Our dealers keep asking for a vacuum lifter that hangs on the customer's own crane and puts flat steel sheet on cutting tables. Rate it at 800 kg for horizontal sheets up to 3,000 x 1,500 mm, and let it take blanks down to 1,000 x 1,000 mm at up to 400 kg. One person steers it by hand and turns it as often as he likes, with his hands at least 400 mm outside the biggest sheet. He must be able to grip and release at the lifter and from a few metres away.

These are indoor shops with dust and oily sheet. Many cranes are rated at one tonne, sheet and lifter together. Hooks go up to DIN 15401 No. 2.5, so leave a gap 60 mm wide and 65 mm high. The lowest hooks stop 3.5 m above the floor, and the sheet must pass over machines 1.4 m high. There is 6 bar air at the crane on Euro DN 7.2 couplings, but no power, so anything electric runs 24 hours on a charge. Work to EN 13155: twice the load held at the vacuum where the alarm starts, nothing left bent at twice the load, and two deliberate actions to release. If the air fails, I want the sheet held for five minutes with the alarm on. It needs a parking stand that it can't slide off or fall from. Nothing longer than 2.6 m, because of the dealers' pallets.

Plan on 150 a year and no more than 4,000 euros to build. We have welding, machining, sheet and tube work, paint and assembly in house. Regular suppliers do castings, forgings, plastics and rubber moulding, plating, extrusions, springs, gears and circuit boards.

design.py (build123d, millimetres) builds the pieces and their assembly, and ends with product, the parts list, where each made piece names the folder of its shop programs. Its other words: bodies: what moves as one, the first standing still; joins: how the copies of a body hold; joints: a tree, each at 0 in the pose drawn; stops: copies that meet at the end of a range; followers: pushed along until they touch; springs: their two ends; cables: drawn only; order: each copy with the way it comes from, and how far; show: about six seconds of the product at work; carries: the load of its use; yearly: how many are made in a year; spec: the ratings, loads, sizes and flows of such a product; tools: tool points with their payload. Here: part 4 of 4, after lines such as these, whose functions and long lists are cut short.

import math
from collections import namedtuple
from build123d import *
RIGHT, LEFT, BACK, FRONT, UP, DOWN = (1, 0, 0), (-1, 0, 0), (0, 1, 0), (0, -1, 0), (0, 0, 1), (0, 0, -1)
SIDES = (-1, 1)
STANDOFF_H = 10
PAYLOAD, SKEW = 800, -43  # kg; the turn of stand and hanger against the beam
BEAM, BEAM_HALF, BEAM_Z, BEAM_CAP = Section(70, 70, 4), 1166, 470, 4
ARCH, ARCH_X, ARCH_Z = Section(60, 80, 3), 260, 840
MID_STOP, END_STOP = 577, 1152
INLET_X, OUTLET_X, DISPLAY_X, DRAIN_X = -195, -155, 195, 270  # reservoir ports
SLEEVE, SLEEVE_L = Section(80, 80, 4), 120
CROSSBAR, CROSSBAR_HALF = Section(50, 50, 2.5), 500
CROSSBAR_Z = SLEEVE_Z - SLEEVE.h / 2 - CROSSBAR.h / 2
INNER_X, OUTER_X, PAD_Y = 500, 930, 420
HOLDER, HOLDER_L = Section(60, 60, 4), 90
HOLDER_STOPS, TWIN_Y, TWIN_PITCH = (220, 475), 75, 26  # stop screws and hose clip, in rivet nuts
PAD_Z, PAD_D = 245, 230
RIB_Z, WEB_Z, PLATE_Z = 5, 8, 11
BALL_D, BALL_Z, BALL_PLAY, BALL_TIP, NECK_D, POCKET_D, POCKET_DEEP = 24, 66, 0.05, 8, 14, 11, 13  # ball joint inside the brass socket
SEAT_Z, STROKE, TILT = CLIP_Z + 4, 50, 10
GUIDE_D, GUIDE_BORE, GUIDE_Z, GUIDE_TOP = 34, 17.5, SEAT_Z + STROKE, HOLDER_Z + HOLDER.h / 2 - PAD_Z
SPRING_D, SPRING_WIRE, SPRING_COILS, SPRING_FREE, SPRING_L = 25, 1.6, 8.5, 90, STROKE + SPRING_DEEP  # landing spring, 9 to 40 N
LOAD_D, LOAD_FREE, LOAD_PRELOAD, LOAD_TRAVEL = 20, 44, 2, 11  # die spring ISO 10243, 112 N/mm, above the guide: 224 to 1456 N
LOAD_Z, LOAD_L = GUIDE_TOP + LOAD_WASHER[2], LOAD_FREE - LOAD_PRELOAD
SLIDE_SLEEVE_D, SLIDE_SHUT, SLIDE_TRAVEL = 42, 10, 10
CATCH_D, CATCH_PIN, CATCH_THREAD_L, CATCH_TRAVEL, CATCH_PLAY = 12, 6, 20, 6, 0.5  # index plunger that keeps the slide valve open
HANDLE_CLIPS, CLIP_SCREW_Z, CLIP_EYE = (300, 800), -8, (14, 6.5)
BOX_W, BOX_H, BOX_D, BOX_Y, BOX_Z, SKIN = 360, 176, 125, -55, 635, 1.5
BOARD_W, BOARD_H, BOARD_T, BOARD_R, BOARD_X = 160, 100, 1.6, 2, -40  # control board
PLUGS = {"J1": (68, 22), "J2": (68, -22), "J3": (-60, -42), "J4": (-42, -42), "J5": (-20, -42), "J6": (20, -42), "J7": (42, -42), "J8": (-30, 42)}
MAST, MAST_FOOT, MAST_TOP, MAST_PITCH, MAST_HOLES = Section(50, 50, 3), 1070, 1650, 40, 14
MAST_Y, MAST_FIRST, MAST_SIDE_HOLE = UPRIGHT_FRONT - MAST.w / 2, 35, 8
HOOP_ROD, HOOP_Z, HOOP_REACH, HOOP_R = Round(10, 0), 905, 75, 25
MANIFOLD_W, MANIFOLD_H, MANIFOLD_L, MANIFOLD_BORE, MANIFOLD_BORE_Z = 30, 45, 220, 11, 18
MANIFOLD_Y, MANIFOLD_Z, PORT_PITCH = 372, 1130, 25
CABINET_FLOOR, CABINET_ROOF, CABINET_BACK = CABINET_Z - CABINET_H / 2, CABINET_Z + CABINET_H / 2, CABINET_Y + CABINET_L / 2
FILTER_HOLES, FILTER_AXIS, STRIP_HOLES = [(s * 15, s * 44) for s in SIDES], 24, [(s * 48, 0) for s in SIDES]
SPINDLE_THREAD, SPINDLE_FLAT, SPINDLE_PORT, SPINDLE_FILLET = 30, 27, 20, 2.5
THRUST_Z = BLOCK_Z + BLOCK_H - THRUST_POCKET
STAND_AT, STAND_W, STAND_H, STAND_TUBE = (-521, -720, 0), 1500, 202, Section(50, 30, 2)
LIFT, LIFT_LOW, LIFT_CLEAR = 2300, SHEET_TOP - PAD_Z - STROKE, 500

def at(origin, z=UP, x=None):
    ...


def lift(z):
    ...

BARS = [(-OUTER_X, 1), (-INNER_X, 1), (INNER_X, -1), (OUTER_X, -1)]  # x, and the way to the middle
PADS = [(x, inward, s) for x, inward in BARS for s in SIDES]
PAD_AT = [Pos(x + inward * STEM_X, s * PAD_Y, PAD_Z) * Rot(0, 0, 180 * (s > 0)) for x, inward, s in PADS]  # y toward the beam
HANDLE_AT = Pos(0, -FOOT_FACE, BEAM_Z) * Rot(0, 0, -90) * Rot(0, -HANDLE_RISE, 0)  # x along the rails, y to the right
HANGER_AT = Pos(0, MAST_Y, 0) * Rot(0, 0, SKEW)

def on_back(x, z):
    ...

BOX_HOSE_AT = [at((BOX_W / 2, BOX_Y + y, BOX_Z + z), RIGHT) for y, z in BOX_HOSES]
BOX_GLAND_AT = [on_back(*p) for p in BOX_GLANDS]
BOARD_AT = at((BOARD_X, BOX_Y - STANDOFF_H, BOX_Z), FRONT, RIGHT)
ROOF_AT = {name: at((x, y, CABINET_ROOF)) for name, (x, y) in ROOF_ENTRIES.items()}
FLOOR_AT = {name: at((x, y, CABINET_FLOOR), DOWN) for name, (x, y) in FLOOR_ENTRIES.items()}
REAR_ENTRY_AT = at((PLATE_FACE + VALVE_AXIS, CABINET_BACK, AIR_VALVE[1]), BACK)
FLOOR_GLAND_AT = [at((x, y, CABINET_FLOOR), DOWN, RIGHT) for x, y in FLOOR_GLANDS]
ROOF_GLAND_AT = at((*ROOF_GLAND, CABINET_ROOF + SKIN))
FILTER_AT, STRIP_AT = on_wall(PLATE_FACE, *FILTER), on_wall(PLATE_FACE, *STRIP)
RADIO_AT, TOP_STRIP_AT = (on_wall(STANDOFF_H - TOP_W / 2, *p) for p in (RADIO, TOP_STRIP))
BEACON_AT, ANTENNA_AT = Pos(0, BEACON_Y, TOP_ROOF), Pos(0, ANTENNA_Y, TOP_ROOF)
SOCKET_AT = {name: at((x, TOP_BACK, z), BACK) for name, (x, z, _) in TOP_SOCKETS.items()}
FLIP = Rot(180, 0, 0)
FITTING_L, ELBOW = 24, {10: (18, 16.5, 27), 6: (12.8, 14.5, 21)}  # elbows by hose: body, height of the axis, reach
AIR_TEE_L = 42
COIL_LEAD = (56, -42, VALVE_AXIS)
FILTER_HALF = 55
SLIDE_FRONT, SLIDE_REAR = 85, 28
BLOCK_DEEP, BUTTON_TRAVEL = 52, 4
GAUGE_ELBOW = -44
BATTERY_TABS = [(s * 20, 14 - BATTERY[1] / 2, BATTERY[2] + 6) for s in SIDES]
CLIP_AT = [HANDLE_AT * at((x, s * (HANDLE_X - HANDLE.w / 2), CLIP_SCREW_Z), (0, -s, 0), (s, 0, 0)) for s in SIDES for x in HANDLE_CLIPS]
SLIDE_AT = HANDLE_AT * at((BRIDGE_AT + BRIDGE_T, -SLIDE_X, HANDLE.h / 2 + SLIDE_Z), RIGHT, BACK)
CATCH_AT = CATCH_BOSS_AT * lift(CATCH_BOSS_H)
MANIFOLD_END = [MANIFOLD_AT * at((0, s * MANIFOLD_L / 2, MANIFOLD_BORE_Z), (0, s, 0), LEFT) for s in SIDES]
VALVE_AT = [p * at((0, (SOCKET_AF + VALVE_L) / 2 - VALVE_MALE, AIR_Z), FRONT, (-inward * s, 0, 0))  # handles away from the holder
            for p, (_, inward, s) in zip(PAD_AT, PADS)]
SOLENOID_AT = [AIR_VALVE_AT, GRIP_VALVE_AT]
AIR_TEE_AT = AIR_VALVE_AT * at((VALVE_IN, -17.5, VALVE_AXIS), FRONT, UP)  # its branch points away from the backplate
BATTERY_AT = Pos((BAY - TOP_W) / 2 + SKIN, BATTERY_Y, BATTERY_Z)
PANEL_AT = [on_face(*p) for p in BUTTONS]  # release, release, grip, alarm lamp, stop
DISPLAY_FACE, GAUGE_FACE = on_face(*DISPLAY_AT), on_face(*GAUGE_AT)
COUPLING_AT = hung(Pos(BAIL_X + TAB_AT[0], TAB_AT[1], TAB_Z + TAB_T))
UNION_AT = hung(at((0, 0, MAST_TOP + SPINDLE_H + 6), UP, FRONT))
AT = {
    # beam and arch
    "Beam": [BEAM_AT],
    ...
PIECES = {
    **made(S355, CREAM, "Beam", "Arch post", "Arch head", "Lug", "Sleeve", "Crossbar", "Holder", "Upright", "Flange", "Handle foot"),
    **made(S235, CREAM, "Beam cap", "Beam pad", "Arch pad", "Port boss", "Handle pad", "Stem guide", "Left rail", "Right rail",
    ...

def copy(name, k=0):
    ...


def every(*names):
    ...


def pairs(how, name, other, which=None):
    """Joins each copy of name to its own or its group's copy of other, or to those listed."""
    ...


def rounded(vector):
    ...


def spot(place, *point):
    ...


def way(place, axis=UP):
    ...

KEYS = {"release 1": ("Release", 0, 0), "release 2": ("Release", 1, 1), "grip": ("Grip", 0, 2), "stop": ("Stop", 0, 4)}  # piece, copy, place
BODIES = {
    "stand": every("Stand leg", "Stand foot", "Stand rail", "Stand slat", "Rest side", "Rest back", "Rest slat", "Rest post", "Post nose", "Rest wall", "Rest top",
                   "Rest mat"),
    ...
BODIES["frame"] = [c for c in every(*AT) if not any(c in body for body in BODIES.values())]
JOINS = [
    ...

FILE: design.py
    *pairs("weld", "Stand rail", "Stand rail", (1, 2, 3, 0)), *pairs("weld", "Stand slat", "Stand rail", (1, 1)),
    *pairs("weld", "Stand slat", "Stand rail", (3, 3)),
    *pairs("weld", "Stand foot", "Stand leg"),
    *([copy("Stand leg", k), copy("Stand rail", (k + n) % 4), "weld"] for k in range(4) for n in (1, 2)),
    *([copy("Stand leg", 4 + k), other, "weld"] for k in range(2) for other in (copy("Rest side", k), "Rest back-1")),
    *(j for name in ("Stand rail", "Rest back") for j in pairs("weld", "Rest side", name, (0, 0))), *pairs("glue", "Rest mat", "Rest top"),
    *pairs("weld", "Rest wall", "Rest side"), *pairs("weld", "Rest wall", "Rest top"), ["Rest wall-1", "Rest wall-2", "weld"],
    ["Rest wall-2", "Rest back-1", "weld"], *pairs("weld", "Rest side", "Rest slat"),
    *(j for name in ("Rest slat", "Rest top", "Post nose") for j in pairs("weld", name, "Rest post")),
]

PILLAR = complex(*STAND_AT[:2]) / (1 - complex(math.cos(math.radians(SKEW)), math.sin(math.radians(SKEW))))
STOP_REACH, HOLDER_REACH = (SLEEVE_L + 13) / 2, (HOLDER_L + 10) / 2  # half a sleeve and half a screw's head
BAR_RANGE = {INNER_X: (ARCH_X + (ARCH.h + SLEEVE_L) / 2, MID_STOP - STOP_REACH), OUTER_X: (MID_STOP + STOP_REACH, END_STOP - STOP_REACH)}
BAR_IN = {x: x - near for x, (near, _) in BAR_RANGE.items()}
HOLDER_RANGE = [PAD_Y - HOLDER_STOPS[1] + HOLDER_REACH, PAD_Y - HOLDER_STOPS[0] - HOLDER_REACH]
PLUNGERS = [f"plunger {k + 1}" for k in range(len(PADS))]


def joint(name, kind, on, moves, origin, axis, **more):
    return {"name": name, "type": kind, "on": on, "moves": moves, "at": origin, "axis": axis, **more}


# A plunger rises against its spring when the pad lands, and under the load sinks through its washer against the load spring
# The swivel turns freely and nothing latches it: the operator steers the load by the handle
JOINTS = [
    joint("crane", "turn-slide", "stand", "frame", [PILLAR.real, PILLAR.imag, BEAM_Z], UP, range=[LIFT_LOW, LIFT_LOW + LIFT], loose=True,
          after={"crane.slide": LIFT_CLEAR, "crane.turn": SKEW, **{name: STROKE for name in PLUNGERS}}),
    joint("swivel", "hinge", "frame", "hanger", [0, MAST_Y, THRUST_Z], UP, holds_by="hand"),
    joint("load", "turn-slide", "stand", "sheet", [PILLAR.real, PILLAR.imag, STAND_H], UP, range=[0, LIFT_LOW + LIFT], loose=True,
          after={"crane.slide": LIFT_LOW + LIFT, "load.slide": LIFT_CLEAR}),
    *(joint(f"crossbar slide {k + 1}", "slide", "frame", f"crossbar {k + 1}", [x, 0, BEAM_Z], (inward, 0, 0),
            range=[abs(x) - BAR_RANGE[abs(x)][1], BAR_IN[abs(x)]],
            holds_by=[copy("Sleeve knob", k), "Beam-1"],
            **({"after": {f"crossbar slide {k + 1 + inward}": BAR_IN[INNER_X]}} if abs(x) == OUTER_X else {}))
      for k, (x, inward) in enumerate(BARS)),
    *(j for k, (x, _, s) in enumerate(PADS) for n in [k + 1] for j in (
        joint(f"pad slide {n}", "slide", f"crossbar {k // 2 + 1}", f"holder {n}", [x, s * PAD_Y, CROSSBAR_Z], (0, -s, 0), range=HOLDER_RANGE,
              holds_by=[copy("Holder knob", k), copy("Crossbar", k // 2)]),
        joint(PLUNGERS[k], "slide", f"holder {n}", f"stem {n}", spot(PAD_AT[k], 0, 0, GUIDE_TOP), UP, range=[-LOAD_TRAVEL, STROKE]),
        joint(f"load spring {n}", "slide", f"stem {n}", f"collar {n}", spot(PAD_AT[k], 0, 0, GUIDE_TOP), UP, range=[0, LOAD_TRAVEL]),
        joint(f"pad swivel {n}", "ball", f"stem {n}", f"pad {n}", spot(PAD_AT[k], 0, 0, BALL_Z), UP, range=[-TILT, TILT], holds_by="load"),
        joint(f"pad valve {n}", "hinge", f"pad {n}", f"valve {n}", spot(VALVE_AT[k]), way(VALVE_AT[k], RIGHT), range=[0, 90],
              holds_by=[copy("Valve handle", k), copy("Ball valve", k)]))),
    joint("hand valve", "slide", "frame", "slide valve", spot(SLIDE_AT), way(SLIDE_AT), range=[-SLIDE_TRAVEL, 0],
          holds_by=["Slide valve sleeve-1", "Slide valve-1"], after={"valve catch": CATCH_TRAVEL}),
    joint("valve catch", "slide", "frame", "catch", spot(CATCH_AT), way(CATCH_AT), range=[0, CATCH_TRAVEL]),
    *(joint(f"{key} button", "slide", "frame", key, spot(PANEL_AT[place]), BACK, range=[0, BUTTON_TRAVEL]) for key, (_, _, place) in KEYS.items()),
]


def stop(name, value, *between):
    return {"joint": name, "at": value, "between": list(between)}


STOPS = [
    *(s for k, (x, inward) in enumerate(BARS) for side in [inward < 0] for outer in [abs(x) == OUTER_X] for s in (
        stop(f"crossbar slide {k + 1}", BAR_IN[abs(x)], copy("Sleeve", k), copy("Beam stop" if outer else "Arch post", side)),
        stop(f"crossbar slide {k + 1}", abs(x) - BAR_RANGE[abs(x)][1], copy("Sleeve", k), copy("Beam stop", side + 2 * outer)))),
    *(s for k in range(len(PADS)) for s in (
        stop(f"pad slide {k + 1}", HOLDER_RANGE[1], copy("Holder", k), copy("Holder stop", 2 * k)),
        stop(f"pad slide {k + 1}", HOLDER_RANGE[0], copy("Holder", k), copy("Holder stop", 2 * k + 1)),
        stop(f"load spring {k + 1}", 0, copy("Stem washer", k), copy("Stem", k)),
        stop(f"load spring {k + 1}", LOAD_TRAVEL, copy("Spring washer", k), copy("Spring sleeve", k)),
        stop(PLUNGERS[k], -LOAD_TRAVEL, copy("Stem washer", k), copy("Stem guide", k)),
        stop(PLUNGERS[k], STROKE, copy("Spring seat", k), copy("Stem guide", k)))),
    stop("hand valve", 0, "Slide valve sleeve-1", "Slide valve-1"), stop("hand valve", -SLIDE_TRAVEL, "Slide valve sleeve-1", "Slide valve-1"),
]


# ---------------------------------------------------------------- order of assembly
def put(copies, heading=UP, travel=60):
    return {"put": copies, "from": list(heading), "travel": travel}


def fit(name, travel=40, only=None, axis=UP, also=()):
    """Steps that bring the copies of a piece along their own axis; like ways share a step."""
    steps = {}
    for k in only or range(len(AT[name])):
        steps.setdefault(tuple(way(AT[name][k], axis)), []).extend(copy(n, k) for n in (name, *also))
    return [put(copies, heading, travel) for heading, copies in steps.items()]


def fits(*names, only=None, travel=40):
    return [step for name in names for step in fit(name, travel, only)]


def group(name, steps, heading=UP, travel=100, path=None):
    return [{"group": name, "steps": steps}, {"put": [f"@{name}"], "path": path} if path else put([f"@{name}"], heading, travel)]


def first(name, k=0):
    return [{"put": [copy(name, k)]}]

def pad_unit(k):
    one = [k]
    return [*group(f"pad {k + 1}", [*first("Pad plate", k), *fit("Seal", 30, one, DOWN), *fit("Seal band", 40, one),
                                    *fit("Socket seal", 20, one, also=["Socket seal lip"]),
                                    *group(f"socket {k + 1}", [*first("Ball socket", k), *fit("Ball valve", 20, one, DOWN, ["Valve handle"]),
                                                               *fit("Pad fitting", 20, one)], UP, 40),
                                    *fit("Stem", 40, one),
                                    *fits("Ball cap", "Circlip", "Spring seat", "Spring", only=one, travel=220)], DOWN, 190),
            *fits("Stem washer", "Load spring", only=one, travel=80), *fit("Spring sleeve", 80, one, RIGHT),
            *fits("Spring washer", "Stem nut", "Stem lock nut", only=one, travel=40)]


def crossbar_unit(k):
    one, two = [k], [2 * k, 2 * k + 1]
    holders = [step for n in two for step in group(
        f"holder {n + 1}", [*first("Holder", n), *fit("Holder nut", 20, [n]), put([copy("Stem guide", n)], (BARS[k][1], 0, 0)),
                            *fits("Stem bush", "Holder knob", only=[n])],
        (0, PADS[n][2], 0), 150)]
    x, inward = BARS[k]
    return group(f"crossbar {k + 1}", [*first("Crossbar", k), put([copy("Sleeve", k)]),
                                       *fits("Sleeve nut", "Sleeve knob", "Clip nut", "Twin clip", "Twin clip screw", only=one), *holders,
                                       *fits("Stop nut", "Holder stop", only=range(4 * k, 4 * k + 4), travel=20), *fit("Crossbar plug", 30, two),
                                       *(step for n in two for step in pad_unit(n))],
                 (-inward, 0, 0), BEAM_HALF + SLEEVE_L - abs(x))


def panel_parts(name, *parts):
    """Head from the front, block from behind."""
    return [*fit(f"{name} bezel", 30, also=[f"{name} {parts[0]}"]), *fit(f"{name} {parts[1]}", 25, axis=DOWN)]


BEAM_STEPS = [
    *first("Beam"), *fits("Beam cap", "Port boss", "Beam pad", "Handle pad", "Stop insert"), put(every("Arch post")), put(every("Arch head")),
    put(every("Lug")), *fit("Arch pad"), put(every("Console"), FRONT, 120), *fits("Console nut", "Blind grommet", travel=15),
    *fits("Check valve", "Inlet fitting", "Outlet elbow", "Display elbow", "Drain ring", "Drain plug", travel=20),
    *crossbar_unit(1), *crossbar_unit(2), *fit("Beam stop", 20, [0, 1]),
    *crossbar_unit(0), *crossbar_unit(3), *fit("Beam stop", 20, [2, 3]),
]
BOX_STEPS = [
    *group("box back", [*first("Box back"), *fit("Lid nut", 10, range(4)), *fit("Board post", 15, axis=DOWN),
                        *fits("Gland", "Gland nut", only=[0, 1], travel=20)], FRONT),
    *fits("Box screw", "Board", "Board screw"),
    *group("box cover", [*first("Box cover"), *panel_parts("Release", "button", "contact"), *panel_parts("Grip", "button", "contact"),
                         *panel_parts("Alarm", "lens", "lamp"),
                         *panel_parts("Stop", "button", "contact"), *fit("Display", 50), *fit("Display clamp", 50, axis=DOWN),
                         *fit("Gauge", 60, also=["Gauge dial", "Gauge pointer"]), *fit("Gauge clamp", 60), *fit("Gauge grommet", 10)], FRONT),
    *fit("Lid screw", 15, range(4)),
]
HANDLE_STEPS = [
    *group("handle", [*first("Left rail"), put(every("Pendant shelf"), RIGHT), put(every("Valve bridge")), *fit("Catch boss", 20),
                      put(every("Right rail"), RIGHT), put(every("Handle bar"), RIGHT, 560),
                      put(every("Handle foot")[:2], BACK), *fits("Rail plug", "Hose clip", "Hose clip screw", travel=20), *fit("Grip", 170, [0, 1]),
                      *fit("Slide valve", 50, also=["Slide valve sleeve"]), *fit("Slide valve nut"), *fit("Catch", 40, also=["Catch pin"])],
           FRONT),
    *fits("Foot washer", "Foot bolt", travel=25),
]
RACK_STEPS = [
    *first("Upright"), *fits("Flange", "Upright cap"), put(every("Rack tie", "Top tie", "Rack foot"), BACK),
    put(every("Rack arm", "Ejector arm"), BACK),
    put(every("Rack post"), LEFT), put(every("Bearer")), put(every("Gusset"), BACK, 350), put(every("Rack leg", "Panel leg"), BACK),
    put(every("Hose ring"), DOWN, 200),
    put(["Brace-1"], LEFT), put(["Brace-2"], RIGHT), *fit("Rack plug", 20),
    *({"put": [copy("Brace plug", k)], "path": [way(AT["Brace plug"][k], (0, 0, 19)), [80 * s, 0, 0]]} for k, s in enumerate(SIDES)),
]
PANEL_STEPS = [
    *group("valve panel", [*first("Manifold"), *fits("Manifold elbow", "Pad switch", "Gauge elbow", "Valve fitting"),
                           *group("panel", [*first("Valve panel"), *fit("Panel nut", 10)], RIGHT), *fit("Manifold screw")],
           path=[[-10, 0, 0], [0, 450, 0]]),
    *fit("Panel bolt"),
]
CABINET_STEPS = [
    *group("cabinet", [*first("Cabinet"), *fits("Floor nut", "Roof nut", "Grommet", travel=10), *fit("Plate post", 15, axis=DOWN),
                       *fits("Gland", "Gland nut", only=[2, 3, 4], travel=15),
                       *group("backplate", [*first("Backplate"), *fit("Backplate nut", 10), *fit("Air valve", also=["Air valve coil"]),
                                            *fit("Grip valve", also=["Grip valve coil"]),
                                            *fits("Solenoid screw", "Air tee", "Air switch", "Solenoid fitting"), *fit("Filter", also=["Filter glass"]),
                                            *fit("Terminal strip", only=[0]),
                                            *fit("Foot screw", only=range(4))], RIGHT, 160),
                       *fit("Backplate screw")], UP, 380),
    *fit("Cabinet bolt"),
    *group("battery box", [*first("Battery box"), *fit("Radio post", 15, axis=DOWN), *fit("Battery stud", 15, axis=DOWN), *fit("Radio"),
                           *fit("Terminal strip", only=[1]),
                           *fit("Foot screw", only=range(4, 8)),
                           *fits("Beacon", "Beacon nut", "Antenna", "Antenna nut", "Main switch", "Switch nut", "Fuse holder", "Fuse nut",
                                 "Charge socket", "Socket nut", travel=45)]),
    *fit("Battery box screw", 15), *fits("Gland", "Gland nut", only=[5], travel=15), *fits("Spacer washer", "Battery spacer", "Post foam", travel=80),
    *fit("Battery foam", 130, [0]), put(every("Battery"), RIGHT, 130),
    *group("battery bar", [*first("Battery bar"), put(["Battery foam-2"], LEFT)], RIGHT), *fit("Battery bar screw"),
    *group("cabinet lid", [*first("Cabinet lid"), *fit("Lid nut", 10, range(4, 8))], RIGHT),
    *group("battery lid", [*first("Battery lid"), *fit("Lid nut", 10, range(8, 12))], RIGHT),
    *fit("Lid screw", 15, range(4, 12)),
    *group("ejector", [*first("Ejector"), *fits("Silencer", "Ejector fitting", "Suction elbow")]), *fit("Ejector screw"),
]
ALONG, ACROSS = way(HANGER_AT, RIGHT), way(HANGER_AT, BACK)
HANGER_STEPS = [  # the bushes go in after welding, boring and coating
    *group("hanger", [*first("Swivel block"), *fit("Bail", axis=RIGHT), *fit("Bail gusset", axis=RIGHT),
                      *group("spreader", [*first("Spreader"), put(["Hook link-1"], ALONG, 350), put(["Hook link-2"], ALONG, 350)], UP, 160),
                      put(every("Hook bar"), way(HANGER_AT, LEFT), 520), put(every("Unit strap"), ACROSS), put(every("Guard"), way(HANGER_AT, FRONT)),
                      *fit("Coupling tab", axis=RIGHT), *fit("Swivel bush", 70, [1], DOWN), *fit("Swivel bush", 40, [0], DOWN),
                      *fits("Bail plug", "Spreader plug", "Coupling", "Coupling nut")], UP, 120),
    *({"put": every(*names), "path": [[0, 0, rise], way(HANGER_AT, (0, -80, 0))]}
      for rise, *names in ((44, "Thrust seat", "Thrust balls", "Thrust ring"), (32, "Spindle washer"), (28, "Spindle nut"), (13, "Tab washer"),
                           (12, "Spindle lock nut"))),
    *fit("Union stud", 15, also=["Union head"]),
    *(step for k, parts in enumerate((("Regulator", "Regulator knob", "Regulator bowl"), ("Shut-off valve", "Shut-off knob")))
      for step in group(f"air unit {k + 1}", [{"put": every(*parts)}, *fits("Unit fitting", "Unit elbow", only=[k])], way(HANGER_AT, FRONT))),
    *fit("Unit screw"),
]
STAND_STEPS = [
    {"put": every("Stand leg")}, put(every("Stand foot")), put(every("Stand rail")[::2]), put(every("Stand rail")[1::2]), put(every("Stand slat", "Rest side")),
    *(put([c], UP, 250) for c in every("Rest back", "Rest slat", "Rest post", "Post nose", "Rest wall", "Rest top", "Rest mat", "Sheet")),
]
ORDER = [*STAND_STEPS, *group("lifter", [
    *BEAM_STEPS, *BOX_STEPS, *HANDLE_STEPS,
    *group("tower", [*RACK_STEPS, *PANEL_STEPS, *CABINET_STEPS, *fit("Remote", 8, also=["Remote magnet"])], BACK, 520),
    *fits("Flange washer", "Flange bolt"),
    *group("mast", [*first("Mast"), *fits("Spindle", "Spindle fitting"), *fit("Swivel washer", 100), *HANGER_STEPS], FRONT, 200),
    put(every("Mast pin"), FRONT, 150), *fit("Mast washer", 10), *fit("Mast bolt", 180), *fit("Mast nut", 20),
], UP, 300)]


# ---------------------------------------------------------------- hoses and leads
HOSE, SUCTION_HOSE, LEAD = "#3c96d2 plastic", "black plastic", "black rubber"


def run(d, finish, *corners):
    """Straight from corner to corner, each rounded as widely as its neighbours allow. A corner lies on the frame unless it names its body."""
    bodies, points = zip(*[(c[0], Vector(c[1])) if isinstance(c[0], str) else ("frame", Vector(c)) for c in corners])
    legs = [b - a for a, b in zip(points, points[1:])]
    ways = [leg.normalized() for leg in legs]
    turns = [False, *(a.dot(b) < 0.9995 for a, b in zip(ways, ways[1:])), False]
    stations = []
    for k, (body, point) in enumerate(zip(bodies, points)):
        if turns[k]:
            reach = min(legs[k - 1].length / (1 + turns[k - 1]), legs[k].length / (1 + turns[k + 1]))
            ends = [(point - ways[k - 1] * reach, ways[k - 1]), (point + ways[k] * reach, ways[k])]
        else:
            ends = [(point, ways[min(k, len(ways) - 1)])]
        for p, heading in ends:
            if not stations or (p - Vector(stations[-1][1])).length > d / 2:
                stations.append([body, rounded(p), rounded(heading)])
    return {"d": d, "finish": finish, "through": stations}


def on(body, corners):
    return [(body, c) for c in corners]


def along(place, *heights):
    return [spot(place, 0, 0, z) for z in heights]


def out_of(place, straight, mouth=FITTING_L):
    """From the seat of a push-in fitting to the first corner."""
    return along(place, mouth - 14, mouth, mouth + straight)


def into(place, straight, mouth=FITTING_L):
    return out_of(place, straight, mouth)[::-1]


def branch(place, hose=10):
    _, height, reach = ELBOW[hose]
    return place * at((reach - FITTING_L, 0, height), RIGHT)


def in_handle(*corners):
    return [spot(HANDLE_AT, *c) for c in corners]


def in_clips(side):
    return [spot(p, x, *CLIP_EYE) for p in CLIP_AT[side + 1:side + 3] for x in (-8 * side, 8 * side)]


RING_SLOTS, LANES = [3, 9, 12, 6, 14, 7, 11, 4, 1, 5, 13], [1, 0, 3, 2, 3, 2, 1, 0]  # where each hose hangs in the ring, and lies behind the beam


def in_ring(k):
    x, y = 13 * (RING_SLOTS[k] // 3) - 66, 444 + 18 * (RING_SLOTS[k] % 3)
    return [(x, y, HOOP_Z + z) for z in (50, 8, -8, -70)]


def pad_hose(k):
    x, inward, s = PADS[k]
    bar, pad, lane = f"crossbar {k // 2 + 1}", f"pad {k + 1}", LANES[k]
    clip_x, clip_y = x + inward * (CROSSBAR.w / 2 + 7.5), TWIN_Y + s * TWIN_PITCH / 2
    if x < 0:
        drop = [(-215, 250 - 20 * lane, 505), (-330, 150 - 16 * lane, 505)]
    else:
        drop = [(-110 + 10 * lane, 310 - 20 * lane, 490), (300, 190 - 18 * lane, 490)]
    onward = []
    if abs(x) == OUTER_X:  # it sags on the way, for the crossbar's widest setting
        if x > 0:
            drop[1:] = [(150, 290 - 18 * lane, 510), (270, 210 - 18 * lane, 290), (400, 125 + 10 * s, 490)]
        onward = [(x + inward * 400, 122 + 10 * s, 480), (x + inward * 270, 125 + 12 * s, 300), (x + inward * 140, 112 + 12 * s, 490)]
    beside = x - inward * 35
    tail = [(bar, (beside, -65, CROSSBAR_Z - 40)), (pad, (beside, -110, PAD_Z + 12)), (pad, (beside, -230, PAD_Z + 20))] if s < 0 else []
    return run(10, HOSE, *out_of(AT["Valve fitting"][k], 32), *in_ring(k), *drop, *onward,
               *on(bar, [(clip_x, clip_y, CROSSBAR_Z + z) for z in (75, 10, -10, -80 - 20 * s)]), *tail,
               *on(pad, into(AT["Pad fitting"][k], 50 + 10 * s)))


def plug(name, height):
    return along(BOARD_AT * Pos(PLUGS[name]), height, BOARD_T)


def pole(strip, k, height=30, row=1):
    return along(strip * Pos(8 * k - 36, 4 * row), 15 + height, 13)


LOOPS = [(-20, -10), (50, -40), (-160, -70), (-120, -70), (60, 30), (0, -20)]  # x, z of the far ends of the service loops


def looped(d, place, deep, k):
    """From a part in the cover to the board, long enough to take the cover off and pull the plug."""
    turn = [spot(on_back(*LOOPS[k]), 0, 0, z) for z in (-59, -31)]
    return run(d, LEAD, *along(place, 2 - deep, 59 - BOX_D), *turn, *plug(f"J{k + 3}", 31 - STANDOFF_H))


SOLENOID_FITTINGS = [AIR_TEE_AT, *AT["Solenoid fitting"]]  # air in, air out, reservoir, pads
FILTER_ENDS = [FILTER_AT * at((0, 0, FILTER_AXIS), (0, s, 0)) for s in SIDES]
COIL_AT = [p * at(COIL_LEAD, FRONT) for p in SOLENOID_AT]
TAB_ENDS = [BATTERY_AT * Pos(p) for p in BATTERY_TABS]
HOSES = [
    # compressed air, 6 bar: coupling, shut-off valve, regulator, rotary union, hollow spindle, air valve, ejector
    run(10, HOSE, *on("hanger", [*out_of(COUPLING_AT * FLIP, 55, 28), *into(branch(AT["Unit elbow"][1]), 55)])),
    run(10, HOSE, *on("hanger", [*along(AT["Unit fitting"][1], 10), *along(AT["Unit fitting"][0], 10)])),
    run(10, HOSE, *on("hanger", [*out_of(branch(AT["Unit elbow"][0]), 55), *into(branch(UNION_AT), 55)])),
    run(10, HOSE, *out_of(AT["Spindle fitting"][0], 60), *along(ROOF_AT["air"], MAST_TOP + SPINDLE_PORT - CABINET_ROOF, 5, -6, -60),
        *into(SOLENOID_FITTINGS[0], 27, AIR_TEE_L)),
    run(10, HOSE, *along(SOLENOID_FITTINGS[1], 10), *along(REAR_ENTRY_AT, -6, 10, 70), *into(AT["Ejector fitting"][0], 115)),
    # vacuum: ejector, check valve, reservoir, hand valve, grip valve, filter, manifold, ball valves, pads
    run(10, SUCTION_HOSE, *out_of(branch(AT["Suction elbow"][0]), 60), *along(ROOF_AT["suction"], 5, -6, -60),
        *along(FLOOR_AT["suction"], -70, -6, 5, 100),
        *in_ring(8), (INLET_X + 20, 210, 660), *into(AT["Inlet fitting"][0], 80)),
    run(10, HOSE, *out_of(branch(AT["Outlet elbow"][0]), 55), *in_handle((130, -112, 42), (230, -123.5, 6)), *in_clips(-1),
        *in_handle((1010, -123.5, 6)),
        *into(SLIDE_AT * FLIP, 60, SLIDE_REAR)),
    run(10, HOSE, *out_of(SLIDE_AT, 110, SLIDE_FRONT), *in_handle((1370, 105, 36), (1250, 120, 6), (1050, 123.5, 6)), *in_clips(1)[::-1],
        *in_handle((230, 123.5, 6), (130, 112, 42)),
        (-OUTLET_X, -70, 533), (-OUTLET_X, 180, 533), *in_ring(9)[::-1], *along(FLOOR_AT["return"], 100, 5, -6), *along(SOLENOID_FITTINGS[2], 10)),
    run(10, HOSE, *out_of(SOLENOID_FITTINGS[3], 75), *into(FILTER_ENDS[1], 50, FILTER_HALF)),
    run(10, HOSE, *along(FILTER_ENDS[0], FILTER_HALF - 14), *along(FLOOR_AT["pads"], -6, 5), *into(branch(AT["Manifold elbow"][0]), 70)),
    *(pad_hose(k) for k in range(len(PADS))),
    # the gauge reads the pads' side, at the manifold; the display reads the reservoir
    run(6, HOSE, *out_of(branch(AT["Gauge elbow"][0], 6), 50), *in_ring(10), (200, 330, 690), (200, -40, 690), (245, -80, 690),
        *along(BOX_HOSE_AT[0], 65, 5, -6, -26), *into(GAUGE_FACE * at((0, 0, GAUGE_ELBOW), RIGHT), 22, 20)),
    run(6, HOSE, *out_of(branch(AT["Display elbow"][0], 6), 40), (215, -111, 600), *along(BOX_HOSE_AT[1], 35, 5, -6, -120),
        spot(DISPLAY_FACE, 72, 0, -85), *into(DISPLAY_FACE * Pos(18, 0) * FLIP, 45, 40)),
]
# Main rail: 12 V from the 7 Ah battery through a 3.15 A fuse and the main switch; 1.3 A at most, 0.2 A on average. The lift is the crane's own.
# The charge socket joins behind the fuse and before the switch.
# Alarm rail: the main rail or, while the grip valve is latched open, a 9 V cell on the board (0.13 A, three hours); a latching relay keeps that state.
# Trunk 1 (7 x 0.34 mm2), battery box to J1: 12 V, ground, 12 V after the stop button for the radio's relays, radio grip, radio release,
#   beacon (0.1 A, Q4) and its feed from the alarm rail.
# Trunk 2 (7 x 0.34 mm2), J2 to the cabinet: air valve (0.08 A, Q1), grip winding (0.5 A, Q2), release winding (0.5 A, Q3), their two feeds,
#   ground, pad switch in series with the air switch.
# No two plugs on the board are alike in series and number of ways, so each lead fits only its own.
# J3, J4: the two release buttons, in series; the release works at any vacuum. J5: grip button, and its ready lamp on the pad and air switches. J6: alarm lamp.
# J8: digital vacuum switch on the reservoir. Its first output shuts the air valve at -85 kPa and lets it open at -80, so that 13.7 l and 2.9 l of pads
#   and hoses even out at -66. Without power or without that signal the valve stands open, and the ejector goes on drawing.
# Buzzer, lamp and beacon are on unless three signals hold them off: battery over 11.5 V and cell over 8 V (Q6), reservoir past -60 kPa (Q7),
#   and, while gripping, pads past -60 kPa with the air over 4 bar (Q8). With a weak battery or cell no new grip can start (Q5, in series with Q2).
# J7: the stop button cuts the feed of both windings and of the radio's commands; the latched valve and the ejector go on holding the sheet.
LEADS = [
    run(7, LEAD, *plug("J1", 40)[::-1], *along(BOX_GLAND_AT[1], -50, -10, 24, 283), *along(FLOOR_GLAND_AT[0], 480, 24, -10, -150),
        *along(ROOF_GLAND_AT, -80, -10, 24, 130),
        *pole(TOP_STRIP_AT, 4, 60)),
    run(7, LEAD, *plug("J2", 40)[::-1], *along(BOX_GLAND_AT[0], -50, -10, 24, 330), *along(FLOOR_GLAND_AT[1], 500, 24, -10, -70),
        *pole(STRIP_AT, 5, 62)),
    *(looped(3, p, BLOCK_DEEP, k) for k, p in enumerate(PANEL_AT)),
    looped(4, DISPLAY_FACE * Pos(-18, 0), 41, len(PANEL_AT)),
    run(5, LEAD, *along(COIL_AT[0], -1, 25), (-15, 415, 1400), *pole(STRIP_AT, 0)),
    run(5, LEAD, *along(COIL_AT[1], -1, 25), (-15, 445, 1280), *pole(STRIP_AT, 2)),
    run(5, LEAD, *along(MANIFOLD_END[1], 49, 88), *along(FLOOR_GLAND_AT[2], CABINET_FLOOR - MANIFOLD_Z - MANIFOLD_BORE_Z, 24, -10, -45),
        *pole(STRIP_AT, 8)),
    run(5, LEAD, *along(AT["Air switch"][0], 37, 66), *pole(STRIP_AT, 7, 92)),
    run(2.5, "red plastic", *along(TAB_ENDS[1], -1, 28), *along(SOCKET_AT["fuse"] * Pos(0, 3), -110, -29)),
    run(2.5, "red plastic", *along(SOCKET_AT["fuse"] * Pos(0, -3), -29, -55), *along(SOCKET_AT["switch"] * Pos(0, 4), -55, -24)),
    run(2.5, "red plastic", *along(SOCKET_AT["switch"] * Pos(0, -4), -24, -70), *pole(TOP_STRIP_AT, 6, 25)),
    run(2.5, LEAD, *along(TAB_ENDS[0], -1, 14), (-12, 575, 1678), *pole(TOP_STRIP_AT, 0, 20)),
    run(2.5, "red plastic", *along(SOCKET_AT["charge"] * Pos(-2, 0), -13, -48), *along(SOCKET_AT["fuse"] * Pos(3, 0), -48, -29)),
    run(2.5, LEAD, *along(SOCKET_AT["charge"] * Pos(2, 0), -13, -60), *pole(TOP_STRIP_AT, 0, 45, -1)),
    run(4, LEAD, *along(RADIO_AT * at((36, 0, 14), RIGHT), -1, 24), (-8, 585, 1722), *pole(TOP_STRIP_AT, 2, 27)),
    run(3, LEAD, *along(BEACON_AT, -39, -58), *pole(TOP_STRIP_AT, 1, 38)),
    run(3, LEAD, *along(ANTENNA_AT, -13, -50), *along(RADIO_AT * at((36, 18, 14), RIGHT), 40, -1)),
]

FLOWS = [{"of": "air", "bar": bar, "in": spot(inlet, 0, 0, FITTING_L - 4), "out": spot(outlet, 0, 0, FITTING_L - 4), "bore": 6, **valves}
         for bar, inlet, outlet, valves in (
    (6, branch(UNION_AT), AT["Spindle fitting"][0], {}),
    (-0.9, branch(AT["Outlet elbow"][0]), AT["Inlet fitting"][0], {}),
    (-0.9, AT["Valve fitting"][0], branch(AT["Manifold elbow"][0]), {}),
    (-0.9, PAD_AT[0] * lift(WEB_Z + 6 - FITTING_L), AT["Pad fitting"][0], {"open": {"pad valve 1": 0}, "shut": {"pad valve 1": 90}}))]
product = {
    "name": "Crane-hung vacuum sheet lifter, 800 kg, eight pads",
    "yearly": 150,
    "pieces": PIECES,
    "bodies": BODIES,
    "joins": JOINS,
    "joints": JOINTS,
    "stops": STOPS,
    "followers": [{"joint": f"load spring {k + 1}", "between": [copy("Stem washer", k), copy("Stem guide", k)], "toward": -1}
                  for k in range(len(PADS))],
    "springs": [{"copy": copy(name, k), "from": [f"{low} {k + 1}", spot(p, 0, 0, z)], "to": [f"{high} {k + 1}", spot(p, 0, 0, z + length)]}
                for name, low, high, z, length in (("Spring", "stem", "holder", SEAT_Z, SPRING_L), ("Load spring", "collar", "stem", LOAD_Z, LOAD_L))
                for k, p in enumerate(PAD_AT)],
    "cables": HOSES + LEADS,
    "order": ORDER,
    "show": [
        {"move": {"crane.slide": LIFT_CLEAR}, "seconds": 0.7},
        {"move": {"crane.turn": SKEW, "swivel": -SKEW,
                  **{f"crossbar slide {k + 1}": BAR_IN[abs(x)] for k, (x, _) in enumerate(BARS)},
                  **{f"pad slide {k + 1}": 80 for k in range(len(PADS))}}, "seconds": 1.4},
        {"move": {"crane.slide": LIFT_LOW + STROKE}, "seconds": 0.7},
        {"move": {"crane.slide": LIFT_LOW, **{name: STROKE for name in PLUNGERS}}, "seconds": 0.4},
        {"move": {"grip button": BUTTON_TRAVEL}, "seconds": 0.3},
        {"move": {"crane.slide": LIFT_LOW + STROKE, "grip button": 0, **{name: 0 for name in PLUNGERS}}, "seconds": 0.4},
        {"move": {"crane.slide": LIFT_LOW + STROKE + 1200, "load.slide": 1200}, "seconds": 1.4},
        {"move": {"crane.turn": SKEW + 60, "load.turn": 60, "swivel": -SKEW - 120}, "seconds": 1.4},
    ],
    "tools": [{"on": copy("Seal", k), "at": spot(p), "payload_kg": PAYLOAD / len(PADS)} for k, p in enumerate(PAD_AT)],
    "carries": [{"on": every("Pad plate"), "newtons": round(PAYLOAD * 9.81)}],
    "spec": {"grams": 155000, "volts": 12, "watts": 16, "run_hours": 24, "flows": FLOWS},
}
